**Ready-to-fly foam fighter jet, two channels**

**Who it is for**
- Beginners who want a jet that they can throw in a park and fly at once, with nothing to build.
- A small radio-controlled foam glider with its own power, shaped like a Su-35. One channel is for throttle, the other for turning.

**Targets**
- 200,000 a year.
- Goes into its carton fully assembled: 410 x 320 x 105 mm inside.
- Flying mass 36 g.
- 12 minutes of mixed flying at 3.7 V and a mean 3.7 W.
- Level flight at no more than 9 m/s, so that a beginner can follow it.
- Under control out to 100 m.

**Use**
- Thrown by hand, climbs under power, lands on its belly on short grass.
- Hard landings put 150 g on everything inside. Nothing may break or fall out.
- A blocked drive must be cut off within half a second.
- The battery comes out with one bare finger, at no more than 5 N, and is charged outside the aircraft.

**Must fit**
- Our 2.4 GHz handset.
- Our USB charging lead, which takes a BT2.0 two-pin battery plug.
- Our plug-in landing gear of 1 mm wire: one leg in front, and a pair 2.4 mm apart, 124.7 mm behind it.

**The maker**
- A toy maker that moulds its own bead foam and small plastic parts.
- Its tools open in two halves, without side slides.
- The final line glues, tapes, presses and plugs. It does no soldering and sets no moving parts.

---

## What the mass and the park ask for

The carton allows a span of 290 mm and a length of 365 mm with the wings fixed. The wing then has about 0.0254 m²: a centre of 80 x 111 mm, and two panels 105 mm long that taper from 111 to 46 mm.

I expect about 41 g, not 36 g (sum below). At a lift coefficient of 0.43, the speed is √(2 x 0.40 N / (1.225 x 0.0254 x 0.43)) = 7.7 m/s.

A 150 g landing makes the 5.8 g cell push with 0.0058 x 150 x 9.81 = 8.5 N. This load sizes the hatch.

## Steering with nothing to set

| Choice | Taken | Alternative | Why the alternative loses |
|---|---|---|---|
| Turning | Two fixed motors, run unequally | One motor, a servo and a rudder | Needs a linkage that the line would have to set |
| Thrust | Open 42 mm propellers behind the wing | Fans inside 20 mm nacelles | For 0.13 N a side, the air alone takes 1.2 W instead of 0.8 W |
| Shell | EPP bead foam | EPS bead foam | Lighter grades exist, but it cracks in belly landings |
| Fins | Moulded flat, glued in | Moulded with the body | They lean 3° and their faces taper 0.6°, so one face is undercut by 2.4° and needs a slide |

The motors sit 66 mm off the centre line. With one off, the other's estimated 0.07 N in flight yaws the aircraft with 0.07 x 66 = 4.6 N·mm. Leading edges swept about 33° and about 7° of dihedral turn that yaw into bank. Both motors together make it climb or sink.

## Keeping the balance ahead of the neutral point

The neutral point is estimated at x = 205 mm from the nose, and the balance at x = 194. The cell gets it there. It stands on edge with its middle at x = 104, 90 mm ahead of the balance. Placed at the balance point instead, it would let the balance move aft by 5.8 x 90 / 41 = 13 mm, behind the neutral point. So the bay runs far forward and no ballast is needed.

One degree of washout helps the wing root to stall first. The two fins have 30 cm² each, about 129 mm behind the balance.

## Drives under the trailing edge

Each drive is a bought 7 x 16 mm coreless motor with the propeller pressed straight on its 1 mm shaft.

- **Torque:** the propeller takes 0.55 mN·m at full throttle; the motor stalls at 1.5. Speed is 46,000 x (1 − 0.55/1.5) = 29,000 rpm.
- **Current:** 0.8 A, where the motor is sold for 1.1 A.
- **Pitch:** about 22 mm, so the blades advance 0.022 x 483 rev/s = 10.6 m/s. That leaves thrust at 7.7 m/s.
- **Thrust:** 0.13 N each standing. In flight the pair gives about 0.14 N, so the aircraft climbs if its lift is more than 0.40/0.14 = 2.9 times its drag.
- **Bearings:** the motor's own bushes. Thrust pushes the can forward against a lip in its holder.

The propellers turn opposite ways, so their torques cancel in straight flight. Their tips pass 5 mm from the body's side and 4.8 mm above flat ground. Short grass reaches them, so the throttle has to be closed before landing. Whether the stopped blades come through grass unharmed is to be tested; if not, the motors have to sit higher.

## A bay that one finger opens

A 1 mm frame closes the belly from x = 78 to 213 mm. Its rear end lies between the two ducts on which the aircraft lands. Its opening is 12.4 mm wide, enough for the cell and its connector. The hatch hinges at the front, folds forward through 170°, and snaps shut at the rear with a U-shaped spring. A screwed lid would need a tool.

The cell lies loose on the hatch, in a pocket 7.8 mm wide that leaves 0.8 mm for swelling. Its load acts 17 mm from the hinge, with 57 mm between hinge and catch: 8.5 x 17 x 40 / 57 = 101 N·mm. Two ribs, 1.1 mm thick and 3.5 mm high, have a section modulus of about 4.3 mm³. That gives 23 MPa, where ABS bears about 40.

Three sockets in the frame take the landing gear's wires. The front one lies 5.2 mm ahead of the hinge, so its leg has to be pulled out before the hatch can fold fully forward.

## Board, leads and blocked propellers

The 46 x 19 mm board carries radio, controller, gyro and two motor switches. It lies parts down on three posts. A 31 mm wire, a quarter wave at 2.4 GHz, is the aerial.

Blocked, each motor draws 2 A at 3.7 V. The pair's 4 A is within the cell's 20 x 0.22 = 4.4 A, but a full cell's 4.2 V can drive 4 x 4.2/3.7 = 4.5 A. The motor plugs are rated 2 A, though with 24 AWG wire, and here may get 2.3 A on 28 AWG. The makers of cell and plugs have to confirm these currents for 0.2 s, or motors that draw less when blocked are needed. Each motor returns through its own shunt, and the controller cuts both after 0.2 s of blocked current. It does the same if a driven motor gives no voltage between its pulses for 0.2 s. Three sensing lines serve this, one from each motor's switched end and one from their common supply. At full throttle there are no gaps between pulses, but there the current shows it: 2 A instead of 0.8 A.

The motor leads are 28 AWG. They run aft between the ducts, round each duct in a groove behind the flat that it lands on, and out under the wing. Tape holds them. The board's pigtail for the cell is 24 AWG, gripped and glued in jaws on the frame, and lets the connector hang 35 mm out of the belly. A plain plug would take two hands to pull out. This one carries a ribbon loop, 55 mm round inside, for a finger up to 17 mm thick; the jaws hold the pigtail against the pull. Stowed, the loop lies folded over the connector.

## Pieces and how they are made

At 200,000 a year every moulded piece earns its own tool.

| Piece | Material | Process | What it asks of the shape |
|---|---|---|---|
| Airframe | EPP foam, 30 g/L | Steam-chest moulding | Parted on the edges of wing and tail; bay pockets open downward with 2° draft |
| Fin, 2 | EPP foam | Steam-chest moulding, flat | Same on both faces, so one tool serves both sides |
| Nose cap | Rubber | Pressed over a core | Widens all the way to its rim |
| Nozzle, 2 | HIPS | Injection moulding | Tapered inside and out |
| Motor holder, 2 | ABS | Injection moulding | Bore and slit drawn along the motor's axis |
| Propellers, left and right | PP | Injection moulding | Drawn along the shaft; one tool for each hand |
| Bay frame, hatch | ABS | Injection moulding | Open hinge bearings; hatch parted through its pins |
| Receiver board | FR4, 0.8 mm | Etched and reflowed | All parts on one side |

Motors, switch, connectors and cell are bought, the cell with the loop glued on its plug. The rubber cap and the soldered board have to be ordered too, since the maker moulds only foam and plastic.

## Putting it together, and service

1. Press each propeller on while the back of its motor is supported, then push the motor into its holder with glue.
2. Lay the hatch in the frame, then glue the board on its posts. The board arrives with switch, sockets, aerial and pigtail soldered.
3. Glue the drives under the wings and plug in their leads.
4. Glue the frame into the belly. The foam closes the hinge bearings from above. Tape the leads down.
5. Glue on fins, nozzles and nose cap.
6. Put in the cell through the open hatch, with the loop folded over its connector.

Propellers pull off for replacement; the back of the motor has to be supported again while a new one is pressed on. The board is glued in and is not meant to be serviced. Bending the tailplanes' edges trims the flight.

## Check against the brief

The lighter foam required below before release is not yet in the model: it still has the 30 g/L foam and the cell's place that goes with it.

- **Carton:** met, 365 x 290 x 93 mm in 410 x 320 x 105 mm.
- **36 g:** missed. Foam 16, cap and nozzles 3.9, drives 6.7, frame and hatch 4.1, board 2.7, cell with plug and loop 6.1 and wire 1.4 make about 41 g. Beads of 20 g/L would save some 5 g, but soften wing and tail and shift the balance. They have to be used all the same before release, for 40.9 − 16/3 = 35.6 g; the cell's place must then be worked out anew, wing and tail tested for stiffness, and the finished aircraft weighed, since glue and tape are not in the sum and may use up the 0.4 g left.
- **12 minutes:** 0.22 Ah at 1 A gives 13 minutes from a full, fresh cell. To be tested; an aged cell may fall short. If it does, a larger cell is needed, and its extra mass must be saved elsewhere. Full throttle throughout gives 8.
- **9 m/s:** 7.7 m/s by calculation. Speed and climb are to be tested.
- **100 m:** to be tested.
- **150 g landing:** the hatch ribs hold by calculation. Latch, glue and the whole aircraft are to be tested.
- **Blocked drive:** designed for 0.2 s, to be tested. At low throttle a blocked motor's current stands out little, and the function depends on firmware. A blocked motor heats up amid ABS and foam, so the controller also reads each motor's voltage between the drive pulses, which is zero when the motor stands still.
- **Finger opening:** met only in part. One finger opens the hatch at an estimated 3.7 N, to be tested, and the cell drops out. One finger in the loop then pulls the plug from its socket, but the connector's grip isn't known: the pull has still to be measured against 5 N. So has the loop's glue, which at 5 N carries 5 / (3.4 x 5) = 0.3 MPa.
- **Handset:** the radio works at 2.4 GHz; pairing is to be tested.
- **Charging lead, landing gear:** met by the BT2.0 plug, and by sockets at 2.4 and 124.7 mm, whose bores narrow from 1.1 to 0.96 mm and so wedge the 1 mm wire.
- **Two-part tools and final line:** met, with no slides, soldering or linkages.
- **Foam edges:** fins, tailplanes and the wing's leading edges thin to about 1 mm, where beads fill best at 2 mm or more. Filling is to be tested with the 20 g/L beads, which are larger than those of 30 g/L. Edges that don't fill have to be thickened to 2 mm.

design.py (build123d, millimetres) builds the pieces and their assembly, and ends with product, the parts list, where each made piece names the folder of its shop programs. Part 1 of 2:

FILE: design.py
"""Two-channel foam jet: a Su-35 in EPP bead foam, steered by the difference of its two pusher propellers."""

import functools
import math
from bisect import bisect

from build123d import *

# x runs from the nose to the tail, y to the right wing; the aircraft lies on its belly ducts.
# In EPP it balances at x = 194, 11 ahead of its neutral point, and so trims at a lift coefficient of 0.43 (7.7 m/s); bending the tailplanes' edges trims it finer.
SPAN, LENGTH, FLYING_GRAMS = 290, 365, 36
SIDES = (-1, 1)
DRAFT, FOAM_DRAFT = 1, 2

# Body: nose, centre section and rear deck are lofted through these three tables.
ROOT_Y, ROOT_FRONT, ROOT_REAR = 40, 155, 266
NOSE_START, DECK_END, BOOM_END = 32, 347, 362
BOOM_HALF, BOOM_CORNER = 7.3, 5.5
# x, half-width of the edge above and below, its height above and below; along the root this is the airfoil
EDGE = [
    (NOSE_START, 11.8, 11.8, 22.8, 21.6),
    (62, 15.2, 15.2, 26.1, 24.9),
    (90, 18, 18, 28.9, 27.7),
    (101, 19.8, 19.8, 29.2, 28),
    (112, 23, 23, 29.3, 28.1),
    (130, 29.6, 29.6, 29.6, 28.4),
    (ROOT_FRONT, ROOT_Y, ROOT_Y, 30.6, 29.4),
    (162, ROOT_Y, ROOT_Y, 33.2, 28.3),
    (175, ROOT_Y, ROOT_Y, 36, 27.9),
    (195, ROOT_Y, ROOT_Y, 36.7, 27.9),
    (230, ROOT_Y, ROOT_Y, 34.4, 27.9),
    (ROOT_REAR, ROOT_Y, ROOT_Y, 31, 27.9),
    (276, 39.6, ROOT_Y, 30.2, 24),
    (290, 39.4, ROOT_Y, 29.5, 20.8),
    (320, 39.4, ROOT_Y, 28.2, 20.3),
    (BOOM_END, 39.4, ROOT_Y, 26.3, 21.5),
]
# x, then (y, z) of the four spline poles from the crown out to the edge
BACK = [
    (NOSE_START, 2.7, 34, 7.6, 31.7, 11, 27.5, 11.8, 24.4),
    (62, 3.5, 40.5, 9.8, 37.6, 14.2, 32.3, 15.2, 28),
    (90, 4.3, 46.4, 11.8, 43.3, 16.2, 36.5, 17.4, 31),
    (112, 4.6, 49, 12.8, 45.5, 17, 36.5, 19.7, 31.2),
    (130, 4.6, 49.2, 12.6, 45.2, 17, 35.8, 24, 31.6),
    (ROOT_FRONT, 4.4, 47.6, 11.5, 43.2, 16.5, 36.2, 31, 33.7),
    (177, 4.1, 45.4, 10, 41.8, 15, 37, 30, 35.6),
    (219, 3.8, 41.3, 8, 38.6, 10.5, 35.2, 26, 34.5),
    (ROOT_REAR, 3.8, 36.2, 7, 34.4, 7.8, 30.7, 14, 30.6),
    (290, 4, 34.6, 7, 33, 7.4, 29.5, 11, 29.5),
    (320, 4, 32.8, 7, 31.3, 7.4, 28.2, 11, 28.2),
    (BOOM_END, 4, 29.5, 7, 28.6, 7.4, 26.3, 11, 26.3),
]
# The same from the keel out
BELLY = [
    (NOSE_START, 2.7, 10.4, 7.6, 12.7, 11, 16.9, 11.8, 20),
    (62, 3.6, 9.8, 10, 12.6, 14.2, 18.3, 15.2, 22.8),
    (90, 4.2, 10.8, 11.4, 13.6, 16, 20, 17.3, 25.6),
    (108, 4.6, 11.9, 12, 14.5, 16.4, 21, 17.8, 26.6),
    (130, 5, 12.1, 12.6, 14.5, 16.6, 22, 19.5, 27.6),
    (ROOT_FRONT, 6, 12.1, 14, 13, 17, 22, 22, 28.2),
    (219, 6, 12.2, 14, 13, 17, 22, 22, 27.5),
    (ROOT_REAR, 6, 17.5, 14, 18, 22, 22.5, 32, 26),
    (290, 6, 19.3, 14, 19.6, 24, 20.2, 33, 20.8),
    (BOOM_END, 6, 21.5, 14, 21.5, 24, 21.5, 33, 21.5),
]

# Wing tip: x, z above and z below, from the leading to the trailing edge; one degree of washout makes the root stall first
WING_TIP = [(224, 43.5, 42.1), (230, 45.5, 41.6), (236, 46.2, 41.9), (247, 46.2, 42), (259, 45.7, 42), (270.5, 45.1, 42)]
TIP_ROUND = 1.6

# Canopy: x, half-width, crest; it stands on CANOPY_BASE inside the body
CANOPY = [(58, 3, 37.5), (61.5, 6.3, 41.8), (68, 8.7, 48.2), (76, 9.9, 52.7), (88, 10.6, 55), (105, 10.2, 53.8), (118, 8.2, 51.6), (127, 5.3, 49.4), (133, 3, 46)]
CANOPY_BASE = 35

# Nose cap: distance from the tip and radius, along its drooping axis
NOSE_Z, NOSE_DROOP = 18.3, 6.4
CAP = [(1.3, 2.2), (9, 6), (18.5, 9.2), (28, 11.5), (36.5, 12.9)]
CAP_LENGTH = CAP[-1][0]
CAP_LIP, CAP_LIP_L = 0.4, 2.5  # the rim flares
CAP_WALL, CAP_HOLLOW_FROM, SPIGOT_FROM, GLUE_GAP = 0.95, 4.5, 9, 0.05

# Engine nacelles: x and radius; the nozzles sit on their ends
NACELLE_Y, NACELLE_Z = 20, 24
NACELLE = [(259, 2.5), (273, 6.3), (286, 8.5), (304, 10), (325, 10.5), (DECK_END + 0.5, 10.2)]
NOZZLE_X, NOZZLE_D, NOZZLE_END_D = 348, 20.4, 16.4
NOZZLE_MOUTH_D, NOZZLE_FLOOR_D, NOZZLE_DEPTH = 12, 6, 3
PETALS, PETAL_FROM, PETAL_GROOVE, PETAL_DEPTH = 12, 2, 0.8, 0.2
NOZZLE_WALL, NOZZLE_SPIGOT = 0.8, 10

# Belly ducts: x, inner y, outer y and bottom
DUCT = [(140, 13, 26.5, 0), (170, 13, 26.5, 0), (222, 13, 26.5, 0), (262, 13, 26.5, 6), (300, 14.5, 25.5, 13), (325, 17, 23, 17.5)]
DUCT_TOP, DUCT_CORNER, DUCT_FLARE = 30, 4, 4
INTAKE_X, INTAKE_RAKE = 173, 45

# Tailplane and fin: each corner (along, out, radius) with the bevel of the edge that follows it
TAIL = [(289.3, 36, 0, 4.5), (329.7, 114.6, 2, 1.4), (365, 100, 3, 2), (363, 45, 2, 1.4), (344.5, 37, 0, 0.2)]
TAIL_AT, TAIL_INCIDENCE, TAIL_DIHEDRAL, TAIL_T = (292, ROOT_Y, 22.4), 1.7, 1.1, 3.4
FIN = [(0, 0, 0, 7), (48, 65.6, 2.5, 1.5), (68.5, 62.3, 2.5, 2), (71, 51, 12, 2), (70.5, 0, 0, 0.15)]
FIN_AT, FIN_SLOPE, FIN_CANT, FIN_T, FIN_TAPER = (276.5, 34.5, 30.2), 2.6, 3, 5.2, 0.6
FIN_BLEND = [(0, 1.2), (0.7, 0.4), (2.2, -0.2)]  # height over the root, and how far the fin spreads there
EDGE_ROUND = [(0.25, 0), (0.7, 0.3), (1, 1)]  # share of half the thickness, share of the bevel
TAB_FROM, TAB_LENGTH, TAB_DEPTH, TAB_T, TAB_TAPER = 16, 46, 4.5, 3.9, 5

# Marks of the mould's steam vents: three slits each
VENT_SLITS, VENT_PITCH, VENT_WIDE, VENT_DEEP = (2.8, 4, 2.8), 1.3, 0.6, 0.25
WING_VENTS, TAIL_VENT, FIN_VENTS = [(172, 50), (202, 96), (223, 82), (231, 117)], (331, 104), [(52, 55), (13, 5), (62, 8)]
SPINE_VENT, DECK_VENT, NACELLE_VENTS = (180, 0), (243, 24), [(292, NACELLE_Y), (322, NACELLE_Y)]

# Drives: the motor's front face, rolled with the wing's dihedral
MOTOR_AT, MOTOR_ROLL = (269.3, 66, 25.8), 7.5
MOTOR_D, MOTOR_L, MOTOR_SHAFT_OUT, MOTOR_NOSE = 7, 16, 5, 2.5  # coreless motor 716
MOTOR_SHAFT = 1  # the stock size over 0.8, for the propeller's core pin
# At 3.7 V and full throttle the propeller takes 0.55 mN m and 0.8 A of the 1.1 A that the motor is sold for; cruising takes 0.3 mN m
MOTOR_FREE_RPM, MOTOR_RATED, MOTOR_STALL = 46000, 0.00055, 0.0015  # N m
MOTOR_RPM = round(MOTOR_FREE_RPM * (1 - MOTOR_RATED / MOTOR_STALL), -3)
HOLDER_GRIP, HOLDER_WALL, HOLDER_SLIT, HOLDER_BACK, HOLDER_SEAT = 0.2, 0.95, 2.2, 3.2, 2.8
HOLDER_LIP_D, HOLDER_LIP_FROM, HOLDER_RIBS, HOLDER_RIB_W, HOLDER_FILLET = 5, 1.5, 3, 0.9, 0.4
FLANGE_W, FLANGE_L, FLANGE_T, FLANGE_UP, KEY_W, KEY_H = 14, 9.5, 1.2, 4.9, 1.3, 1
POD = [(-39, 1.5, 5.5), (-37, 3.4, 1.8), (-33, 4.8, -1.6), (-28, 5.3, -3.2), (-24, 5.3, -3.4)]  # foam fairing: z, half-width, bottom
POD_TOP, POD_RAKE = 7.2, 6

# Motor leads, 28 AWG. Their groove runs aft between the ducts, round each duct behind the flat that it lands on, and out along the wing
LEAD_D, LEAD_BEND, GROOVE_W, GROOVE_DEEP, GIRDLE_X = 0.8, 2.6, 2.2, 1.2, 238
GIRDLE = [(5.9, 15.2), (13.5, 15.9), (15, 2.9), (24.7, 2.9), (28.6, 28.2), (ROOT_Y, 29.1)]  # y and z of its floor
WING_GROOVE = [(GIRDLE_X, ROOT_Y), (248, 58)]

# Propeller: radius, width seen along the shaft, blade angle
PROP_D = 42
BLADE = [(1, 2.2, 30), (4, 3.4, 30), (8, 5.6, 22), (13, 7.3, 15), (17.5, 7.5, 11), (20, 6.4, 10), (PROP_D / 2, 4, 9.5)]
AEROFOIL = [(0, 0.45), (0.15, 0.78), (0.4, 0.82), (0.7, 0.78), (1, 0.3)]  # share of the chord from the leading edge, and thickness
BLADE_CAMBER, BLADE_Z = 0.03, 3.2
HUB_D, HUB_L, HUB_GAP, HUB_BORE, HUB_GRIP = 3.6, 5.4, 0.9, 1.2, 0.09
PROP_POSE = {-1: 1, 1: 8}

# Bay frame in the belly, with x from its front end
FRAME_X, FRAME_Z, FRAME_T = 78, 12, 1
FRAME = [(0, 5.5), (6, 9), (58, 9), (73, 12.2), (135, 12.2)]
FRAME_CORNER, FRAME_PLAY = 2, 0.6
OPENING_FROM, OPENING_TO, OPENING_HALF = 7.8, 66, 6.2  # a finger wide
HINGE_X, NECK_TO, NECK_HALF, PIN_D, PIN_OUT, PIN_PLAY = 9, 11.5, 4.2, 1.4, 1.2, 0.3  # the opening narrows at the hinge
RAIL_HALF, RAIL_H, RAIL_PLAY = 10.7, 2.5, 0.2
RAIL = [(NECK_TO, OPENING_HALF + FRAME_T), (59, OPENING_HALF + FRAME_T), (74, RAIL_HALF), (131, RAIL_HALF)]
POST_D, PEG_D, PEG_PLAY = 2.8, 1.2, 0.4
GEAR_SOCKETS, GEAR_WIRE, GEAR_BOSS_D, GEAR_BOSS_H = [(3.8, 0), (128.5, -1.2), (128.5, 1.2)], 1, 2.8, 4  # for the plug-in landing gear
JAW_X, JAW_L, JAW_PINCH = 71.5, 3.5, 0.2  # jaws that take the pull on the pigtail
SEAT_Z = FRAME_Z + FRAME_T

# Hatch, with x from its hinge: a ribbed, latticed flap with a U-shaped spring latch that frees at 3.7 N; it folds forward onto the nose
HATCH_PLAY, BARB_PLAY, HATCH_OPENS, LATCH_GIVES = 0.2, 0.4, 170, 7.5  # the barb dips as it draws back
WINDOWS, WINDOW_FROM, WINDOW_PITCH, WINDOW_L, WINDOW_W, WINDOW_Y = 6, 9, 7, 5.4, 3.2, 2.4
RIB_FROM, RIB_RAMP, RIB_T = NECK_TO - HINGE_X + HATCH_PLAY, 2.5, 1.1
LATCH_W, LATCH_H, LATCH_T, LATCH_GAP, LATCH_LEAN, LATCH_TAB, BARB, BARB_H = 8, 11, 1.4, 1.4, (2, 7), 2, 1, 3.6

# Cell, standing on edge in the nose with room to swell, and its BT2.0 connector in a finger room behind it.
# Both lie loose on the hatch, and drop into the hand when it is opened
CELL_X, CELL_L, CELL_H, CELL_T, CELL_BOARD = 90, 28, 20, 7, 3.5
CELL_PLAY, CELL_SWELLS, ROOM_TOP = 0.5, 0.8, 28.5
BT_W, BT_T, BT_PITCH, BT_L, BT_ENGAGED, BT_WALL, BT_X = 6.2, 3.6, 2, 7.5, 4, 0.6, 134
PLUG_GRIP = 0.03
# Ribbon loop on the cell's plug, folded over the connector: 55 mm round inside, for a finger
LOOP_W, LOOP_T, LOOP_PLY, LOOP_X, LOOP_Z = 5, 0.2, 1.8, (2.6, 8.2), (-1.5, 10.8)
CELL_LEAD_D, CELL_LEAD_BEND = 1.2, 3.6  # 24 AWG

# Receiver board, parts down, with x from its front edge and y to the left wing
BOARD_X, BOARD_L, BOARD_W, BOARD_T, BOARD_CORNER, BOARD_GAP = 154.5, 46, 19, 0.8, 1, 5.2
BOARD_PEGS = [(2.6, -6.9), (2.6, 6.9), (43.4, 0)]
SUPPLY_X, SUPPLY_PITCH, SUPPLY_HOLE, WIRE_HOLE = 2.2, 4.2, 0.85, 0.6
SWITCH_X, LAMP_AT, AERIAL_X = 9, (12.6, 7), 37.6
LAMP_HOLE, AERIAL_HOLE, AERIAL_D, AERIAL_L, SLEEVE_H = 2, 1, 0.9, 31, 2.5
BOARD_Z = SEAT_Z + BOARD_GAP + BOARD_T
BOARD_ROOM_TOP = BOARD_Z + 3.6
# Slide switch SPDT 8.5 x 3.7
SWITCH_L, SWITCH_W, SWITCH_H, SWITCH_TRAVEL, SWITCH_PITCH, SWITCH_PIN, SWITCH_HOLE = 8.5, 3.7, 3.5, 2, 2.5, 0.6, 0.9
LEVER_X, LEVER_Y, LEVER_OUT = 2, 1.5, 4
# Motor sockets and plugs, JST PH 2.0, with x from the pins
SOCKET_X, SOCKET_Y, SOCKET_PITCH, SOCKET_HOLE, SOCKET_PIN, SOCKET_PIN_L = 41.7, 5.9, 2, 0.75, 0.5, 3.4
SOCKET_W, SOCKET_H, SOCKET_BACK, SOCKET_MOUTH, SOCKET_WALL, PLUG_IN, PLUG_OUT = 5.9, 4.8, -1.35, 6.25, 0.55, 4.85, 2

LOW = (Align.CENTER, Align.CENTER, Align.MIN)
HIGH = (Align.CENTER, Align.CENTER, Align.MAX)


def tan(degrees):
    return math.tan(math.radians(degrees))


NOZZLE_L = LENGTH - NOZZLE_X
NOZZLE_TAPER = (NOZZLE_D - NOZZLE_END_D) / 2 / NOZZLE_L
HOLDER_MOUTH, HOLDER_END = -HOLDER_BACK, -MOTOR_L - HOLDER_WALL
LATCH_REAR, LATCH_CATCH = OPENING_TO - HINGE_X - HATCH_PLAY, FRAME_T + BARB_PLAY
LATCH_X = LATCH_REAR - (LATCH_H - LATCH_T - LATCH_GAP / 2 - LATCH_CATCH) * tan(LATCH_LEAN[1]) - LATCH_T - LATCH_GAP / 2
BT_Z, BT_MATED = SEAT_Z + GLUE_GAP + BT_T / 2, 2 * BT_L - BT_ENGAGED

NOSE_PLACE = Location((0, 0, NOSE_Z), (0, 90 - NOSE_DROOP, 0))
TAIL_PLACE = Pos(*TAIL_AT) * Rot(TAIL_DIHEDRAL, -TAIL_INCIDENCE, 0) * Pos(-TAIL_AT[0], -TAIL_AT[1], 0)
FRAME_PLACE = Pos(FRAME_X, 0, FRAME_Z)
HATCH_PLACE = FRAME_PLACE * Pos(HINGE_X, 0, 0)
BOARD_PLACE = Pos(BOARD_X, 0, BOARD_Z) * Rot(180, 0, 0)
SWITCH_PLACE = BOARD_PLACE * Pos(SWITCH_X, 0, BOARD_T)
BT_PLACE = Location((BT_X, 0, BT_Z), (0, -90, 0))


def fin_place(side):
    return Pos(FIN_AT[0], side * FIN_AT[1], FIN_AT[2]) * Rot(0, FIN_SLOPE, 0) * Rot(90 + side * FIN_CANT, 0, 0)


def motor_place(side):
    """z along the shaft, aft; y up toward the wing."""
    return Pos(MOTOR_AT[0], side * MOTOR_AT[1], MOTOR_AT[2]) * Rot(side * MOTOR_ROLL, 0, 0) * Rot(0, 90, 0) * Rot(0, 0, 90)


def propeller_place(side):
    return motor_place(side) * Pos(0, 0, HUB_GAP) * Rot(0, 0, -PROP_POSE[side])


def nozzle_place(side):
    return Location((NOZZLE_X, side * NACELLE_Y, NACELLE_Z), (0, 90, 0))


def socket_place(side):
    return BOARD_PLACE * Pos(SOCKET_X, -side * SOCKET_Y, BOARD_T)


# Curves and sections


def at(rows, x):
    """The values of a table at x, on curves that pass through its rows and never overshoot them."""
    rates = [[(v - u) / (b[0] - a[0]) for u, v in zip(a[1:], b[1:])] for a, b in zip(rows, rows[1:])]
    slopes = [rates[0], *([2 * p * q / (p + q) if p * q > 0 else 0 for p, q in zip(a, b)] for a, b in zip(rates, rates[1:])), rates[-1]]
    k = min(max(bisect([r[0] for r in rows], x) - 1, 0), len(rows) - 2)
    h = rows[k + 1][0] - rows[k][0]
    t = (x - rows[k][0]) / h
    return [(1 + 2 * t) * (1 - t) ** 2 * a + t * (1 - t) ** 2 * h * p + t * t * (3 - 2 * t) * b + t * t * (t - 1) * h * q
            for a, b, p, q in zip(rows[k][1:], rows[k + 1][1:], slopes[k], slopes[k + 1])]


def steps(first, last, count):
    return [first + (last - first) * k / count for k in range(count + 1)]


def both(part):
    return [part, part.mirror(Plane.XZ)]


def pole_spline(poles):
    return Edge.make_bspline(poles, [0] * 3 + list(range(len(poles) - 2)) + [len(poles) - 3] * 3, 3)


def between(upper, lower):
    """The section between two curves that run the same way."""
    return Face(Wire([upper, Edge.make_line(upper @ 1, lower @ 1), lower, Edge.make_line(lower @ 0, upper @ 0)]))


def closed(curve, *corners):
    """The section of a curve that straight lines close through the corners."""
    return Face(Wire([curve, *Wire.make_polygon([curve @ 1, *corners, curve @ 0], close=False).edges()]))


def body_section(x, edge):
    wide_top, wide_low, top, low = at(edge, x)
    curves = []
    for table, end in ((BACK, (wide_top, top)), (BELLY, (wide_low, low))):
        row = at(table, x)
        half = [*zip(row[::2], row[1::2]), end]
        curves.append(pole_spline([(x, -y, z) for y, z in half[::-1]] + [(x, y, z) for y, z in half]))
    return between(*curves)


def tip_section(turn):
    """The wing's section where its tip has rounded off through turn degrees."""
    y, inset = SPAN / 2 - TIP_ROUND * (1 - math.sin(math.radians(turn))), 1 - math.cos(math.radians(turn))
    front, rear = WING_TIP[0][0], WING_TIP[-1][0]
    upper, lower = [], []
    for x, place in zip(steps(front, rear, 8), steps(front + (1 + TIP_ROUND) * inset + turn / 90, rear - TIP_ROUND * inset, 8)):
        top, low = at(WING_TIP, x)
        upper.append((place, y, top - (top - low) * inset / 4))
        lower.append((place, y, low + (top - low) * inset / 4))
    return between(*(Edge.make_spline(points, parameters=list(range(9))) for points in (upper, lower)))


def canopy_section(x):
    half, crest = at(CANOPY, x)
    side = [(half * wide, CANOPY_BASE + (crest - CANOPY_BASE) * high) for wide, high in ((1, 0), (0.99, 0.25), (0.84, 0.7), (0.32, 1.01))]
    return closed(pole_spline([(x, -y, z) for y, z in side] + [(x, y, z) for y, z in side[::-1]]))


def pod_section(z):
    half, low = at(POD, z)
    side = [(half * wide, POD_TOP + (low - POD_TOP) * deep) for wide, deep in ((1.1, 0), (1, 0.3), (0.85, 0.8), (0.32, 1.01))]
    return closed(pole_spline([(-x, y, z) for x, y in side] + [(x, y, z) for x, y in side[::-1]]))


def duct_section(x):
    inner, outer, low = at(DUCT, x)
    top = min(DUCT_TOP, at(EDGE, x)[2] - 2.5)
    flare, corner = DUCT_FLARE * (top - low) / DUCT_TOP, min(DUCT_CORNER, (outer - inner) / 3.4)
    side = [(flare, top), (flare * 0.6, (top + low) / 2), (0, low + corner), (-corner * 0.3, low), (-corner * 1.3, low)]
    return closed(pole_spline([(x, inner - min(out, out / 3), z) for out, z in side] + [(x, outer + out, z) for out, z in side[::-1]]))


def nose_section(wall, first, last):
    """Half the nose, wall inside the cap's skin, between two distances from its tip, with a round end."""
    points = [(at(CAP, z)[0] - wall, 0, z) for z in steps(first, last, 6)]
    tip = (0, 0, first - CAP[0][0] * points[0][0] / CAP[0][1]) if wall == 0 else (0, 0, first - points[0][0] / 2)
    side = Edge.make_spline(points)
    end = Edge.make_tangent_arc(tip, (1, 0, 0), points[0])
    return Face(Wire([end, side, *Wire.make_polygon([points[-1], (0, 0, last), tip], close=False).edges()]))


def nacelle_section():
    seat, end = NOZZLE_D / 2 - NOZZLE_WALL - GLUE_GAP, NOZZLE_X + NOZZLE_SPIGOT
    return closed(Edge.make_spline([(r, 0, x) for x, r in NACELLE]),
                  (seat, 0, NOZZLE_X), (seat - NOZZLE_SPIGOT * NOZZLE_TAPER, 0, end), (0, 0, end + 0.6), (0, 0, NACELLE[0][0]))


def deck_plan(inset, z):
    """The rear deck from above, with the tail boom between the nozzles."""
    half = [(ROOT_REAR - 5, ROOT_Y + 5), (DECK_END - inset, ROOT_Y + 5), (DECK_END - inset, BOOM_HALF - inset), (BOOM_END - 0.5 - inset, BOOM_HALF - inset)]
    with BuildSketch() as outline:
        Polygon(*[(x, -y) for x, y in half], *half[::-1], align=None)
        fillet(outline.vertices().group_by(Axis.X)[-1], BOOM_CORNER - inset)
    return Pos(0, 0, z) * outline.face()


def plate_plan(corners, share):
    """The outline of a fin or tailplane, each edge moved in by that share of its bevel."""
    points, lines = [Vector(c[0], c[1]) for c in corners], []
    for a, b, corner in zip(points, points[1:] + points[:1], corners):
        way = (b - a).normalized()
        lines.append((a + Vector(way.Y, -way.X) * corner[3] * share, way))
    moved = [p + u * ((q - p).cross(v).Z / u.cross(v).Z) for (p, u), (q, v) in zip(lines[-1:] + lines[:-1], lines)]
    with BuildSketch() as outline:
        Polygon(*moved[::-1], align=None)
        for point, corner in zip(moved, corners):
            if corner[2]:
                fillet(outline.vertices().sort_by_distance(point)[0], corner[2])
    return outline.face()


def frame_plan():
    with BuildSketch() as outline:
        Polygon(*[(x, -y) for x, y in FRAME], *FRAME[::-1], align=None)
        fillet(outline.vertices(), FRAME_CORNER)
    return outline.face()


def tray_plan(outside):
    """What lies between the frame's rails, from above, up to that distance beyond their outer faces."""
    with BuildSketch() as outline:
        Polygon(*[(x, -y - outside) for x, y in RAIL], *[(x, y + outside) for x, y in RAIL[::-1]], align=None)
    return outline.sketch


def blade_section(radius):
    """A thin, cambered aerofoil with its convex side toward the nose."""
    wide, angle = at(BLADE, radius)
    faces = [[(radius, wide * (0.5 - t), BLADE_Z + wide * ((t - 0.5) * tan(angle) - 4 * BLADE_CAMBER * t * (1 - t)) + way * thick / 2 / math.cos(math.radians(angle)))
              for t, thick in AEROFOIL] for way in SIDES]
    return between(*(Edge.make_spline(points, parameters=[t for t, thick in AEROFOIL]) for points in faces))


def latch_outline(half):
    """The U of the latch from the side, half its width about its middle at the top, with its legs spread."""
    top = LATCH_H - LATCH_T - LATCH_GAP / 2
    front, rear = (LATCH_X + way * (half + (top - z) * tan(lean)) for way, lean, z in zip(SIDES, LATCH_LEAN, (0, LATCH_CATCH)))
    arch = Edge.make_three_point_arc((LATCH_X - half, 0, top), (LATCH_X, 0, top + half), (LATCH_X + half, 0, top))
    return closed(arch, (rear, 0, LATCH_CATCH), (rear, 0, -LATCH_TAB), (LATCH_X, 0, -LATCH_TAB), (LATCH_X, 0, 0), (front, 0, 0))


# Bodies that the foam pieces are built from


def body_loft(first, last, count):
    edge = [row for row in EDGE if first <= row[0] <= last]
    with BuildPart() as body:
        loft([body_section(x, edge) for x in steps(first, last, count)])
    return body.part


def plate(corners, thick, taper=0):
    """A fin or tailplane with rounded edges; it thins by taper degrees a side toward its tip."""
    with BuildPart() as slab:
        loft([Location((0, 0, thick / 2 * level), (-taper * level, 0, 0)) * plate_plan(corners, share)
              for level, share in [(-level, share) for level, share in EDGE_ROUND[::-1]] + EDGE_ROUND], ruled=True)
    return slab.part


def surface_at(part, x, y, side):
    """The plane that touches the upper (1) or lower (-1) side of a part over x, y."""
    point, normal = max(part.find_intersection_points(Axis((x, y, 0), (0, 0, 1))), key=lambda hit: side * hit[0].Z)
    return Plane(point, x_dir=Vector(0, 1, 0).cross(normal), z_dir=normal)


def vent_mark(plane):
    with BuildPart() as mark:
        with BuildSketch(plane.rotated((0, 0, 45))):
            for k, length in enumerate(VENT_SLITS):
                with Locations((0, (k - 1) * VENT_PITCH)):
                    SlotOverall(length, VENT_WIDE)
        extrude(amount=VENT_DEEP, both=True)
    return mark.part


def vent_marks(part, places):
    return [vent_mark(surface_at(part, x, y, 1)) for x, y in places]


def fin_blend():
    """The fin spreads into the deck at its root."""
    half, bevel, rear = FIN_T / 2, FIN[0][3], FIN[-1][0]
    with BuildPart() as blend:
        for y, out in FIN_BLEND:
            front = y * FIN[1][0] / FIN[1][1] - out / 2
            side = [(front, half * EDGE_ROUND[0][0] + out * 0.8), (front + bevel / 2, half * EDGE_ROUND[1][0] + out), (front + 1.5 * bevel, half + out),
                    (rear - bevel, half + out), (rear - 1, half * EDGE_ROUND[1][0] + out / 3)]
            with BuildSketch(Plane.XZ.offset(-y)):
                Polygon(*[(x, -z) for x, z in side], *side[::-1], align=None)
        loft(ruled=True)
    return blend.part


def fin_tab(above):
    """The tapered tab under a fin, and so its slot; it starts that far above the fin's root."""
    with BuildPart() as tab:
        for y in (above, -TAB_DEPTH):
            with BuildSketch(Plane.XZ.offset(-y)):
                with Locations((TAB_FROM + TAB_LENGTH / 2, 0)):
                    SlotOverall(TAB_LENGTH + 2 * y * tan(TAB_TAPER), TAB_T + 2 * y * tan(TAB_TAPER))
        loft()
    return tab.part


def forebody():
    with BuildPart() as spigot:
        revolve(nose_section(CAP_WALL + GLUE_GAP, SPIGOT_FROM, CAP_LENGTH + 1), Axis.Z)
    with BuildPart() as nose:
        add(body_loft(NOSE_START, ROOT_FRONT, 18))
        with Locations(NOSE_PLACE * Pos(0, 0, CAP_LENGTH)):
            Box(60, 60, 30, align=HIGH, mode=Mode.SUBTRACT)  # shoulder for the cap
        add(NOSE_PLACE * spigot.part)
        loft([canopy_section(x) for x in steps(CANOPY[0][0], CANOPY[-1][0], 20)])
    return nose.part


def wing(centre):
    """The right wing grows from the side of the centre section, with sweep, taper and dihedral."""
    root = Face(centre.faces().sort_by(Axis.Y)[-1].outer_wire())
    with BuildPart() as panel:
        loft([root, tip_section(0), tip_section(45), tip_section(90)], ruled=True)
        add(vent_marks(panel.part, WING_VENTS), mode=Mode.SUBTRACT)
    return panel.part


def motor_seat():
    """The pod and the pad under the wing, about the motor's axes."""
    middle = HOLDER_MOUTH - FLANGE_L / 2
    with BuildPart() as seat:
        loft([pod_section(z) for z in steps(POD[0][0], POD[-1][0], 10)])
        with Locations(Location((0, POD_TOP, POD[-1][0] - 0.1), (POD_RAKE, 0, 0))):
            Box(20, 30, 5, align=LOW, mode=Mode.SUBTRACT)
        with BuildSketch(Plane.XZ.offset(-FLANGE_UP)):
            with Locations((0, middle)):
                Rectangle(FLANGE_W + 1, FLANGE_L + 0.6)
        extrude(amount=-2.4, taper=-10)
    return seat.part


def rear_deck():
    with BuildPart() as trim:
        loft([deck_plan(1.6, NACELLE_Z - 16), deck_plan(0, NACELLE_Z), deck_plan(1.6, NACELLE_Z + 16)], ruled=True)
    with BuildPart() as deck:
        add(body_loft(ROOT_REAR, BOOM_END, 16))
        add(trim.part, mode=Mode.INTERSECT)
    return deck.part


def tailplane():
    with BuildPart() as tail:
        add(plate(TAIL, TAIL_T))
        add(vent_mark(Plane((*TAIL_VENT, TAIL_T / 2), x_dir=(1, 0, 0), z_dir=(0, 0, 1))), mode=Mode.SUBTRACT)
    return TAIL_PLACE * tail.part


def nacelle():
    with BuildPart() as engine:
        revolve(nacelle_section(), Axis.Z)
    return Location((0, NACELLE_Y, NACELLE_Z), (0, 90, 0)) * engine.part


def duct():
    with BuildPart() as box:
        loft([duct_section(x) for x in steps(DUCT[0][0], DUCT[-1][0], 16)])
        with Locations(Location((INTAKE_X, 0, 0), (0, -INTAKE_RAKE, 0))):
            Box(80, 100, 160, align=(Align.MAX, Align.CENTER, Align.CENTER), mode=Mode.SUBTRACT)  # raked intake
    return box.part


def pocket(x0, x1, half, low, top, draft=FOAM_DRAFT):
    """A pocket from below, x0 to x1 long at its floor, which widens by its draft toward its mouth."""
    with BuildPart() as room:
        for z in (low, top):
            more = (top - z) * tan(draft)
            with BuildSketch(Plane.XY.offset(z)):
                with Locations(((x0 + x1) / 2, 0)):
                    RectangleRounded(x1 - x0 + 2 * more, 2 * (half + more), min(half, (x1 - x0) / 2, 2) / 2 + more)
        loft()
    return room.part


def girdle():
    """Takes a motor's leads round the duct, sunk in its skin."""
    (inner, low), (outer, high) = GIRDLE[0], GIRDLE[-1]
    with BuildPart() as groove:
        with BuildSketch(Plane.YZ.offset(GIRDLE_X)) as skin:
            Polygon((inner, -1), (outer, -1), *GIRDLE[::-1], align=None)
            fillet([skin.vertices().sort_by_distance(corner)[0] for corner in GIRDLE[2:4]], LEAD_BEND)
        extrude(amount=2 * GROOVE_W, both=True)
        add(pocket(GIRDLE_X - GROOVE_W / 2, GIRDLE_X + GROOVE_W / 2, outer + 1, -2, high + 1, DRAFT * 0.7), mode=Mode.INTERSECT)
    return groove.part


def wing_groove(panel):
    """Takes the motor's leads along the wing's underside."""
    a, b = (surface_at(panel, x, y + 0.1, -1).origin for x, y in WING_GROOVE)
    with BuildPart() as groove:
        with BuildSketch(Plane((a + b) / 2, x_dir=b - a, z_dir=(b - a).cross(Vector(0, 0, 1).cross(b - a))).offset(GROOVE_DEEP)):
            SlotCenterToCenter((b - a).length + 1, GROOVE_W + 0.4)
        extrude(amount=-3 * GROOVE_DEEP)
    return groove.part


# The pieces


@functools.cache
def make_airframe():
    centre = body_loft(ROOT_FRONT, ROOT_REAR, 20)
    panel, engine = wing(centre), nacelle()
    with BuildPart() as airframe:
        add([forebody(), centre, rear_deck()])
        add(both(panel))
        add(both(tailplane()))
        add(both(engine))
        add(both(duct()))
        add([motor_place(side) * motor_seat() for side in SIDES])

        add([*vent_marks(centre, [SPINE_VENT]), *(mark for one in (*vent_marks(centre, [DECK_VENT]), *vent_marks(engine, NACELLE_VENTS)) for mark in both(one))], mode=Mode.SUBTRACT)

        # Seat of the bay frame, with a tray for its rails, on which the hatch's ribs stop
        extrude(Pos(FRAME_X, 0, SEAT_Z) * frame_plan(), amount=8, dir=(0, 0, 1), taper=-10)
        with Locations((INTAKE_X - FRAME_Z, 0, SEAT_Z)):  # it runs into the ducts
            Box(FRAME_X + FRAME[-1][0] - FRAME_CORNER - (INTAKE_X - FRAME_Z), 2 * DUCT[0][1], RAIL_H, align=(Align.MIN, Align.CENTER, Align.MIN))
        with Locations((FRAME_X + FRAME[-1][0] / 2, 0, SEAT_Z)):
            Box(FRAME[-1][0] + 2 * FRAME_PLAY, 2 * FRAME[-1][1] - FRAME_PLAY, 4 * FRAME_T, align=HIGH, mode=Mode.SUBTRACT)
        for shift in SIDES:
            extrude(FRAME_PLACE * Pos(shift * RAIL_PLAY, 0, 0) * tray_plan(RAIL_PLAY), amount=FRAME_T + RAIL_H + GLUE_GAP, dir=(0, 0, 1), mode=Mode.SUBTRACT)

        # Rooms for the cell, for its connector and the latch, for the board and the nose gear's socket, and the ways of the leads
        below, cell_end, bay_end = FRAME_Z - 2, CELL_X + CELL_L + CELL_PLAY, FRAME_X + RAIL[-1][0] - FRAME_PLAY
        add(pocket(CELL_X - CELL_PLAY, cell_end, (CELL_T + CELL_SWELLS) / 2, below, SEAT_Z + CELL_H + CELL_PLAY), mode=Mode.SUBTRACT)
        add(pocket(cell_end - 2, FRAME_X + JAW_X, OPENING_HALF - HATCH_PLAY, below, ROOM_TOP), mode=Mode.SUBTRACT)
        add(pocket(FRAME_X + JAW_X - 2, BOARD_X + 1, OPENING_HALF - 1, below, BOARD_ROOM_TOP - 1), mode=Mode.SUBTRACT)
        add(pocket(BOARD_X - 1, bay_end, BOARD_W / 2 + FRAME_PLAY, below, BOARD_ROOM_TOP), mode=Mode.SUBTRACT)
        nose_gear = FRAME_X + GEAR_SOCKETS[0][0]
        add(pocket(nose_gear - GEAR_BOSS_D / 2, nose_gear + GEAR_BOSS_D / 2, GEAR_BOSS_D / 2, below, SEAT_Z + GEAR_BOSS_H + 1), mode=Mode.SUBTRACT)
        add(both(Pos(0, GIRDLE[0][0], 0) * pocket(bay_end - 2, GIRDLE_X + GROOVE_W / 2, GROOVE_W / 2, below, GIRDLE[0][1] + 0.2)), mode=Mode.SUBTRACT)
        add(both(Pos(0, GIRDLE[0][0] + GROOVE_W / 2, 0) * pocket(GIRDLE_X - GROOVE_W, GIRDLE_X, GROOVE_W / 2, below, GIRDLE[0][1] + 0.3)), mode=Mode.SUBTRACT)  # inside of their bend
        add(both(girdle()), mode=Mode.SUBTRACT)
        add(both(wing_groove(panel)), mode=Mode.SUBTRACT)
        with Locations(*[motor_place(side) * Pos(0, FLANGE_UP, HOLDER_MOUTH - FLANGE_L / 2) for side in SIDES]):
            Box(KEY_W + 0.1, 2 * KEY_H + 0.1, FLANGE_L + 0.2, mode=Mode.SUBTRACT)
        add([fin_place(side) * fin_tab(1) for side in SIDES], mode=Mode.SUBTRACT)
    return airframe.part


@functools.cache
def make_fin():
    with BuildPart() as fin:
        add(plate(FIN, FIN_T, FIN_TAPER))
        add([vent_mark(surface_at(fin.part, x, y, side)) for x, y in FIN_VENTS for side in SIDES], mode=Mode.SUBTRACT)
        add(fin_blend())
        add(fin_tab(1))
    return fin.part


def make_nose_cap():
    with BuildPart() as cap:
        revolve(nose_section(0, CAP[0][0], CAP_LENGTH), Axis.Z)
        with Locations((0, 0, CAP_LENGTH)):
            Cone(at(CAP, CAP_LENGTH - CAP_LIP_L)[0] - 0.1, CAP[-1][1] + CAP_LIP, CAP_LIP_L, align=HIGH)
        revolve(nose_section(CAP_WALL, CAP_HOLLOW_FROM, CAP_LENGTH + 1), Axis.Z, mode=Mode.SUBTRACT)
    return cap.part


def make_nozzle():
    base, end, mouth, floor, wall = NOZZLE_D / 2, NOZZLE_END_D / 2, NOZZLE_MOUTH_D / 2, NOZZLE_FLOOR_D / 2, NOZZLE_WALL
    top, sunk, corner = NOZZLE_L, NOZZLE_L - NOZZLE_DEPTH, NOZZLE_WALL * tan(22.5)
    with BuildPart() as nozzle:
        with BuildSketch(Plane.XZ) as section:
            Polygon((base, 0), (end, top), (mouth, top), (floor, sunk), (0, sunk), (0, sunk - wall), (floor + corner, sunk - wall),
                    (mouth + corner, top - wall), (end - wall + wall * NOZZLE_TAPER, top - wall), (base - wall, 0), align=None)
            fillet(section.vertices().group_by(Axis.Y)[-1], 0.6)
            fillet(section.vertices().filter_by(lambda corner: abs(corner.Y - top + wall) < 0.01), 0.3)
            fillet(section.vertices().sort_by_distance((floor, sunk))[0], 1)
        revolve(axis=Axis.Z)
        with PolarLocations(0, PETALS, 180 / PETALS):
            with Locations(Location((base - PETAL_FROM * NOZZLE_TAPER, 0, PETAL_FROM), (0, -math.degrees(math.atan(NOZZLE_TAPER)), 0))):
                with Locations((PETAL_GROOVE / 2 - PETAL_DEPTH, 0, 0)):
                    Cylinder(PETAL_GROOVE / 2, NOZZLE_L, align=LOW, mode=Mode.SUBTRACT)  # gaps between the petals
    return nozzle.part


@functools.cache
def make_right_propeller():
    """Turns right-handed about +z and blows toward +z."""
    with BuildPart() as blade:
        loft([blade_section(radius) for radius in (*steps(BLADE[0][0], PROP_D / 2 - 2, 9), PROP_D / 2 - 1, PROP_D / 2 - 0.4, PROP_D / 2)])
    with BuildPart() as propeller:
        Cylinder(HUB_D / 2, HUB_L, align=LOW)
        fillet(propeller.edges().sort_by(Axis.Z)[-1], 0.9)
        with PolarLocations(0, 2):
            add(blade.part)
        with BuildSketch():  # three crush ribs bite on the 1 mm shaft
            Circle(HUB_BORE / 2)
            RegularPolygon((MOTOR_SHAFT - HUB_GRIP) / 2, 3, major_radius=False, mode=Mode.INTERSECT)
        extrude(amount=MOTOR_SHAFT_OUT - HUB_GAP, mode=Mode.SUBTRACT)
        Cone(MOTOR_SHAFT / 2 + 0.3, MOTOR_SHAFT / 2 - 0.1, 0.4, align=LOW, mode=Mode.SUBTRACT)  # lead-in
    return propeller.part


def make_left_propeller():
    with BuildPart() as propeller:
        add(mirror(make_right_propeller(), Plane.XZ, mode=Mode.PRIVATE))
    return propeller.part


def holder_slit():
    closed_end, open_end = HOLDER_SLIT / 2, HOLDER_SLIT / 2 + MOTOR_L * tan(DRAFT)
    with BuildPart() as slit:
        with BuildSketch(Plane.XZ):
            Polygon((-closed_end, -MOTOR_L), (closed_end, -MOTOR_L), (open_end, 0), (-open_end, 0), align=None)
        extrude(amount=MOTOR_D)
    return slit.part


def make_motor_holder():
    """A spring clip with a glue flange. Its slit lets the leads in; the thrust presses the motor against its lip.
    Glue in the gaps between its ribs holds the can when a propeller is pulled off."""
    bore, outside, length = (MOTOR_D - HOLDER_GRIP) / 2, MOTOR_D / 2 + HOLDER_WALL, HOLDER_MOUTH - HOLDER_END
    mouth = Plane.XY.offset(HOLDER_MOUTH)
    with BuildPart() as relief:  # drafted ahead of the seat, but for the straight ribs that steady the can
        with Locations((0, 0, HOLDER_SEAT - MOTOR_L)):
            Cone(bore + 0.03, bore + 0.03 + (MOTOR_L - HOLDER_SEAT) * tan(DRAFT * 0.7), MOTOR_L - HOLDER_SEAT, align=LOW)
        with PolarLocations(bore, HOLDER_RIBS, 90):
            Box(2, HOLDER_RIB_W, 2 * MOTOR_L, mode=Mode.SUBTRACT)
    with BuildPart() as holder:
        with Locations((0, 0, HOLDER_END)):
            Cone(outside, outside + length * tan(DRAFT), length, align=LOW)
        with BuildSketch(mouth):
            with Locations((0, FLANGE_UP - FLANGE_T / 2)):
                Rectangle(FLANGE_W, FLANGE_T)
            with Locations((0, FLANGE_UP)):
                Rectangle(KEY_W, 2 * KEY_H)
        extrude(amount=-FLANGE_L, taper=DRAFT * 0.7)
        roots = holder.edges().filter_by(lambda edge: edge.length > FLANGE_L - 0.1 and KEY_W < abs(edge.center().X) < bore)
        fillet(roots.filter_by_position(Axis.Y, 0, FLANGE_UP - FLANGE_T / 2), HOLDER_FILLET)
        with Locations((0, 0, -MOTOR_L)):
            Cylinder(bore, MOTOR_L, align=LOW, mode=Mode.SUBTRACT)  # for the 7 mm can
            Cylinder(HOLDER_LIP_D / 2, 4 * HOLDER_WALL, mode=Mode.SUBTRACT)
            with Locations((0, HOLDER_LIP_FROM, 0)):  # the lip ends above the jaws, which spring freely
                Box(2 * MOTOR_D, MOTOR_D, 2 * HOLDER_WALL, align=(Align.CENTER, Align.MAX, Align.MAX), mode=Mode.SUBTRACT)
        add(relief.part, mode=Mode.SUBTRACT)
        with Locations((0, 0, HOLDER_MOUTH)):
            Cone(bore - 0.05, bore + 0.35, 0.4, align=HIGH, mode=Mode.SUBTRACT)  # lead-in
        add(holder_slit(), mode=Mode.SUBTRACT)
    return holder.part


def hinge_trough():
    """The open bearings of the hatch's pins; the foam seat closes them from above."""
    with BuildPart() as trough:
        with BuildSketch(Plane.XZ):
            with Locations((HINGE_X, FRAME_T)):
                SlotCenterToCenter(2 * FRAME_T, PIN_D + PIN_PLAY, rotation=90)
        extrude(amount=NECK_HALF + PIN_OUT + PIN_PLAY, both=True)
    return trough.part


def make_bay_frame():
    front, boss = BOARD_X - FRAME_X, (PIN_D + PIN_PLAY) / 2 + FRAME_T
    with BuildPart() as frame:
        extrude(frame_plan(), amount=FRAME_T, dir=(0, 0, 1))
        with BuildSketch(Plane.XZ):
            with Locations((HINGE_X, 0)):
                Circle(boss)
            Rectangle(4 * HINGE_X, 4 * boss, align=(Align.CENTER, Align.MIN), mode=Mode.SUBTRACT)
        extrude(amount=NECK_HALF + PIN_OUT + PIN_PLAY + FRAME_T, both=True)  # hinge knuckles
        with Locations((OPENING_FROM - boss, 0, 0)):
            Box(4 * boss, 2 * NECK_HALF, 2 * boss, align=(Align.MIN, Align.CENTER, Align.MAX), mode=Mode.SUBTRACT)
        for start, half in ((OPENING_FROM, NECK_HALF), (NECK_TO, OPENING_HALF)):
            with Locations(((start + OPENING_TO) / 2, 0, 0)):
                Box(OPENING_TO - start, 2 * half, 4 * FRAME_T, mode=Mode.SUBTRACT)
        add(hinge_trough(), mode=Mode.SUBTRACT)

        with BuildSketch(Plane.XY.offset(FRAME_T)):  # rails stiffen it and locate it in the foam
            add(tray_plan(0))
            add(tray_plan(-FRAME_T), mode=Mode.SUBTRACT)
            with Locations(*[(JAW_X + JAW_L / 2, side * SUPPLY_PITCH / 2 + jaw * (CELL_LEAD_D - JAW_PINCH + FRAME_T) / 2) for side in SIDES for jaw in SIDES]):
                RectangleRounded(JAW_L, FRAME_T, 0.4)  # each wire of the pigtail is pressed between two jaws and glued
        extrude(amount=RAIL_H, taper=DRAFT * 0.7)
        with Locations((front + AERIAL_X, 0, FRAME_T)):  # sleeve in which the aerial is glued
            Cone(AERIAL_HOLE / 2 + FRAME_T, AERIAL_HOLE / 2 + FRAME_T - SLEEVE_H * tan(DRAFT), SLEEVE_H, align=LOW)
        with Locations(*[(front + x, y, FRAME_T) for x, y in BOARD_PEGS]):  # posts and pegs for the board
            Cone(POST_D / 2, POST_D / 2 - BOARD_GAP * tan(DRAFT), BOARD_GAP, align=LOW)
            with Locations((0, 0, BOARD_GAP)):
                Cylinder(PEG_D / 2, BOARD_T + 0.3, align=LOW)
                with Locations((0, 0, BOARD_T + 0.3)):
                    Cone(PEG_D / 2, PEG_D / 2 - 0.3, 0.4, align=LOW)
        with Locations(*[(x, y, 0) for x, y in GEAR_SOCKETS]):
            Cone(GEAR_BOSS_D / 2 + 0.1, GEAR_BOSS_D / 2, FRAME_T + GEAR_BOSS_H, align=LOW)
            Cone(GEAR_WIRE / 2 + 0.05, GEAR_WIRE / 2 - 0.02, GEAR_BOSS_H, align=LOW, mode=Mode.SUBTRACT)  # the gear's wire wedges in

        with BuildSketch():  # openings for the switch, the lamp and the aerial
            with Locations((front + SWITCH_X, 0)):
                RectangleRounded(LEVER_X + SWITCH_TRAVEL + 1, LEVER_Y + 1, 0.4)
            with Locations((front + LAMP_AT[0], -LAMP_AT[1])):  # the board lies face down
                Circle(LAMP_HOLE / 2)
            with Locations((front + AERIAL_X, 0)):
                Circle(AERIAL_HOLE / 2)
        extrude(amount=FRAME_T + SLEEVE_H, mode=Mode.SUBTRACT)
    return frame.part


def hatch_rib():
    """One on each side of the cell carries it in a hard landing."""
    top, y = FRAME_T + RAIL_H, OPENING_HALF - HATCH_PLAY - RIB_T / 2
    with BuildPart() as rib:
        with BuildSketch(Plane.XZ.offset(-y)):
            Polygon((RIB_FROM, 0), (LATCH_REAR, 0), (LATCH_REAR - RIB_RAMP / 10, FRAME_T), (LATCH_REAR - RIB_RAMP, top), (RIB_FROM + RIB_RAMP, top), (RIB_FROM, FRAME_T), align=None)
        extrude(amount=RIB_T, both=True)
        add(Pos(0, y, 0) * drafted_slab(RIB_T), mode=Mode.INTERSECT)
    return rib.part


def drafted_slab(wide):
    """All along the hatch, and that wide at its outer face, from which it narrows both ways."""
    high, low = LATCH_H + 1, -LATCH_TAB - 1
    side = [(wide / 2 - abs(z) * tan(DRAFT * 0.7), z) for z in (low, 0, high)]
    with BuildPart() as slab:
        with BuildSketch(Plane.YZ):
            Polygon(*side, *[(-y, z) for y, z in side[::-1]], align=None)
        extrude(amount=OPENING_TO)
    return slab.part


def latch():
    with BuildPart() as spring:
        extrude(latch_outline(LATCH_GAP / 2 + LATCH_T), amount=LATCH_W, both=True)
        extrude(latch_outline(LATCH_GAP / 2), amount=LATCH_W, both=True, mode=Mode.SUBTRACT)
        with BuildSketch(Plane.XZ):  # the barb catches behind the frame's edge
            with Locations((LATCH_REAR, LATCH_CATCH)):
                Polygon((-LATCH_T * 0.8, 0), (BARB, 0), (BARB, 0.4), (-LATCH_T * 0.8, BARB_H), align=None)
        extrude(amount=LATCH_W, both=True)
        add(drafted_slab(LATCH_W), mode=Mode.INTERSECT)
    return spring.part


def make_hatch():
    end = LATCH_X - LATCH_GAP / 2 - LATCH_T
    with BuildPart() as hatch:
        with BuildSketch(Plane.XZ):
            Rectangle(RIB_FROM, FRAME_T, align=(Align.MIN, Align.MIN))
            Circle(FRAME_T)
        extrude(amount=NECK_HALF - HATCH_PLAY, both=True)
        Cylinder(PIN_D / 2, 2 * (NECK_HALF + PIN_OUT), rotation=(90, 0, 0))
        with Locations(((RIB_FROM + end) / 2, 0, 0)):
            Box(end - RIB_FROM, 2 * (OPENING_HALF - HATCH_PLAY), FRAME_T, align=LOW)
        with BuildSketch():
            with Locations(*[(WINDOW_FROM + k * WINDOW_PITCH, side * WINDOW_Y) for k in range(WINDOWS) for side in SIDES]):
                RectangleRounded(WINDOW_L, WINDOW_W, 0.6)
        extrude(amount=FRAME_T, mode=Mode.SUBTRACT)
        add(both(hatch_rib()))
        add(latch())
    return hatch.part


def make_receiver_board():
    with BuildPart() as board:
        with BuildSketch():
            RectangleRounded(BOARD_L, BOARD_W, BOARD_CORNER, align=(Align.MIN, Align.CENTER))
            with Locations(*BOARD_PEGS):
                Circle((PEG_D + PEG_PLAY) / 2, mode=Mode.SUBTRACT)
            with Locations(*[(SWITCH_X + k * SWITCH_PITCH, 0) for k in (-1, 0, 1)]):
                Circle(SWITCH_HOLE / 2, mode=Mode.SUBTRACT)
            with Locations(*[(SOCKET_X, side * SOCKET_Y + pin * SOCKET_PITCH / 2) for side in SIDES for pin in SIDES]):
                Circle(SOCKET_HOLE / 2, mode=Mode.SUBTRACT)
            with Locations(*[(SUPPLY_X, side * SUPPLY_PITCH / 2) for side in SIDES]):
                Circle(SUPPLY_HOLE / 2, mode=Mode.SUBTRACT)
            with Locations((AERIAL_X, 0)):
                Circle(WIRE_HOLE / 2, mode=Mode.SUBTRACT)
        extrude(amount=BOARD_T)
    return board.part


# Bought parts


def make_motor_can():
    with BuildPart() as can:
        Cylinder(MOTOR_D / 2, MOTOR_L, align=HIGH)
        fillet(can.edges().group_by(Axis.Z)[-1], 0.4)
        Cylinder(MOTOR_NOSE / 2, 0.5, align=LOW)  # front bush
        with Locations((0, 0, -MOTOR_L)):
            Cylinder(MOTOR_D / 2 - 0.5, 0.8, mode=Mode.SUBTRACT)  # the brush cap lies inside the rim
        with PolarLocations(MOTOR_D * 0.3, 3, 90):
            Hole(0.35, 0.6)
        with Locations((0, 0, 0.5)):
            Hole(MOTOR_SHAFT / 2 + 0.03, MOTOR_L - 1.5)
    return can.part


def make_motor_shaft():
    with BuildPart() as shaft:
        with Locations((0, 0, MOTOR_SHAFT_OUT)):
            Cylinder(MOTOR_SHAFT / 2, MOTOR_SHAFT_OUT + MOTOR_L - 3, align=HIGH)
        chamfer(shaft.edges().group_by(Axis.Z)[-1], 0.1)
    return shaft.part

def make_cell():
    with BuildPart() as cell:
        Box(CELL_L - CELL_BOARD, CELL_T, CELL_H, align=(Align.MIN, Align.CENTER, Align.MIN))
        fillet(cell.edges().filter_by(Axis.X), 1.8)
        fillet(cell.faces().sort_by(Axis.X)[0].edges(), 0.8)
        with Locations((CELL_L - CELL_BOARD, 0, CELL_H / 2)):  # protection board under tape
            Box(CELL_BOARD, CELL_T - 2, CELL_H - 1, align=(Align.MIN, Align.CENTER, Align.CENTER))
    return cell.part


def make_cell_plug():
    with BuildPart() as plug:
        Box(BT_T, BT_W, BT_L - BT_ENGAGED, align=LOW)
        Box(BT_T - 2 * BT_WALL, BT_W - 2 * BT_WALL + PLUG_GRIP, BT_L, align=LOW)
        with Locations((BT_T / 2, 0, 0)):
            Box(2 * BT_WALL, 1, BT_L - 1, align=(Align.MAX, Align.CENTER, Align.MIN))  # key
    return plug.part


def make_pull_loop():
    """Its doubled end is glued on the plug and leaves it at the rear, so that a pull shears the glue and doesn't peel it."""
    (low, high), (rear, front) = LOOP_X, LOOP_Z
    top, glued = BT_T / 2, BT_L - BT_ENGAGED - 0.1
    with BuildPart() as ribbon:
        with BuildSketch(Plane.XZ):
            for inset, mode in ((0, Mode.ADD), (LOOP_T, Mode.SUBTRACT)):
                a, b, c, d = low + inset, low + LOOP_PLY - inset, high - LOOP_PLY + inset, high - inset
                start, turn, end = rear + inset, front - LOOP_PLY + inset, front - inset
                Polygon((a, start), (b, start), (b, turn), (c, turn), (c, start), (d, start), (d, end), (a, end), align=None, mode=mode)
            Polygon((top, rear), (low + LOOP_T / 2, rear), (low + LOOP_T / 2, rear + 2 * LOOP_T),
                    (top + 2 * LOOP_T, rear + 2 * LOOP_T), (top + 2 * LOOP_T, glued), (top, glued), align=None)
        extrude(amount=LOOP_W / 2, both=True)
    return ribbon.part


def make_cell_socket():
    with BuildPart() as socket:
        Box(BT_T, BT_W, BT_L, align=LOW)
        Box(BT_T - 2 * BT_WALL, BT_W - 2 * BT_WALL, BT_ENGAGED, align=LOW, mode=Mode.SUBTRACT)
        with Locations((BT_T / 2, 0, 0)):
            Box(3 * BT_WALL, 1.1, BT_ENGAGED - 0.8, align=LOW, mode=Mode.SUBTRACT)
    return socket.part


def make_motor_socket():
    ahead = (Align.MIN, Align.CENTER, Align.MIN)
    with BuildPart() as socket:
        with Locations((SOCKET_BACK, 0, 0)):
            Box(SOCKET_MOUTH - SOCKET_BACK, SOCKET_W, SOCKET_H, align=ahead)
        with Locations((SOCKET_MOUTH - PLUG_IN, 0, SOCKET_WALL)):
            Box(PLUG_IN, SOCKET_W - 2 * SOCKET_WALL, SOCKET_H - 2 * SOCKET_WALL, align=ahead, mode=Mode.SUBTRACT)
            Box(PLUG_IN, 1.1, SOCKET_H, align=ahead, mode=Mode.SUBTRACT)  # keyway
        with Locations(*[(0, pin * SOCKET_PITCH / 2, 0) for pin in SIDES]):
            Box(SOCKET_PIN, SOCKET_PIN, SOCKET_PIN_L, align=HIGH)
    return socket.part


def make_motor_plug():
    ahead = (Align.MIN, Align.CENTER, Align.MIN)
    with BuildPart() as plug:
        with Locations((SOCKET_MOUTH - PLUG_IN, 0, SOCKET_WALL)):
            Box(PLUG_IN, SOCKET_W - 2 * SOCKET_WALL + PLUG_GRIP, SOCKET_H - 2 * SOCKET_WALL, align=ahead)
            Box(PLUG_IN, 1, SOCKET_H - SOCKET_WALL - 0.1, align=ahead)  # key
        with Locations((SOCKET_MOUTH, 0, 0.1)):
            Box(PLUG_OUT, SOCKET_W, SOCKET_H - 0.2, align=ahead)
    return plug.part


def make_switch_body():
    with BuildPart() as body:
        Box(SWITCH_L - 0.4, SWITCH_W - 0.4, SWITCH_H, align=LOW)
        with Locations((0, 0, SWITCH_H)):
            Box(SWITCH_L, SWITCH_W, SWITCH_H - 0.8, align=HIGH)  # steel frame
            Box(LEVER_X + SWITCH_TRAVEL + 0.2, LEVER_Y + 0.2, 2, mode=Mode.SUBTRACT)
        with Locations(*[(k * SWITCH_PITCH, 0, -1.2) for k in (-1, 0, 1)]):
            Box(SWITCH_PIN, 0.4, 4)
    return body.part


def make_switch_lever():
    with BuildPart() as lever:
        with Locations((-SWITCH_TRAVEL / 2, 0, SWITCH_H - 0.95)):
            Box(LEVER_X, LEVER_Y, LEVER_OUT + 0.95, align=LOW)
    return lever.part


# Cables


def cable(d, finish, radius, *corners):
    """A wire along straight lines between the corners, each rounded to that radius."""
    points = [Vector(corner) for corner in corners]
    ways = [(b - a).normalized() for a, b in zip(points, points[1:])]
    through = [(points[0], ways[0])]
    for corner, a, b in zip(points[1:], ways, ways[1:]):
        reach = radius * tan(a.get_angle(b) / 2)
        through += [(corner - a * reach, a), (corner + b * reach, b)]
    through.append((points[-1], ways[-1]))
    return {"d": d, "finish": finish, "through": [["airframe", *([round(v, 2) for v in part] for part in step)] for step in through]}


def motor_lead(side, pin, finish):
    """From its plug along the grooves and past the pod into the motor's brush cap."""
    off, sunk = pin * LEAD_D / 2, LEAD_D / 2 + 0.1
    x, y, z = BOARD_X + SOCKET_X + SOCKET_MOUTH + PLUG_OUT, SOCKET_Y - pin * SOCKET_PITCH / 2, BOARD_Z - BOARD_T - SOCKET_H / 2
    (y0, z0), (x1, y1), cap = GIRDLE[0], WING_GROOVE[-1], MOTOR_AT[0] - MOTOR_L
    floor = [(y + way * sunk, z - sunk) for (y, z), way in zip(GIRDLE[1:], (-1, -1, 1, 1, 0))]
    way = [
        (x, y, z), (x + 1, y, z), (FRAME_X + RAIL[-1][0] - FRAME_PLAY, y0 - off, z0 - sunk), (GIRDLE_X + off, y0 - off, z0 - sunk),
        *[(GIRDLE_X + off, y, z) for y, z in floor],
        (x1 + off, y1, floor[-1][1] + (y1 - ROOT_Y) * tan(MOTOR_ROLL)),
        (cap - 4 + off, MOTOR_AT[1] - off, MOTOR_AT[2]), (cap + 0.4, MOTOR_AT[1] - off, MOTOR_AT[2]),
    ]
    return cable(LEAD_D, finish, LEAD_BEND, *[(x, side * y, z) for x, y, z in way])


def cell_lead(pin, finish):
    """Aft under the roof of the finger room, and round into the plug."""
    y, top, turn = pin * BT_PITCH / 2, ROOM_TOP - CELL_LEAD_D, BT_X + CELL_LEAD_BEND + 0.1
    return cable(CELL_LEAD_D, finish, CELL_LEAD_BEND, (CELL_X + CELL_L, y, top), (turn, y, top), (turn, y, BT_Z), (BT_X, y, BT_Z))


def supply_lead(pin, finish):
    """The pigtail loops over the latch, long enough for the connector to hang 35 mm out of the belly, and reaches the board through the frame's jaws."""
    back, y, top, low = BT_X - BT_MATED, pin * SUPPLY_PITCH / 2, FRAME_Z + LATCH_H + CELL_LEAD_D, SEAT_Z + CELL_LEAD_D / 2
    turn, drop, pad = back - CELL_LEAD_BEND - 0.1, FRAME_X + JAW_X - CELL_LEAD_BEND, BOARD_X + SUPPLY_X
    return cable(CELL_LEAD_D, finish, CELL_LEAD_BEND, (back, pin * BT_PITCH / 2, BT_Z), (turn, pin * BT_PITCH / 2, BT_Z), (turn, y * 1.1, top), (drop, y * 1.1, top),
                 (drop, y, low), (pad, y, low), (pad, y, BOARD_Z - BOARD_T))


def aerial():
    """A quarter wave at 2.4 GHz: down through the frame, then aft between the ducts."""
    x, z = BOARD_X + AERIAL_X, FRAME_Z - 4
    return cable(AERIAL_D, "black pvc", 3.5, (x, 0, BOARD_Z - BOARD_T), (x, 0, z), (x + AERIAL_L - 9, 0, z))
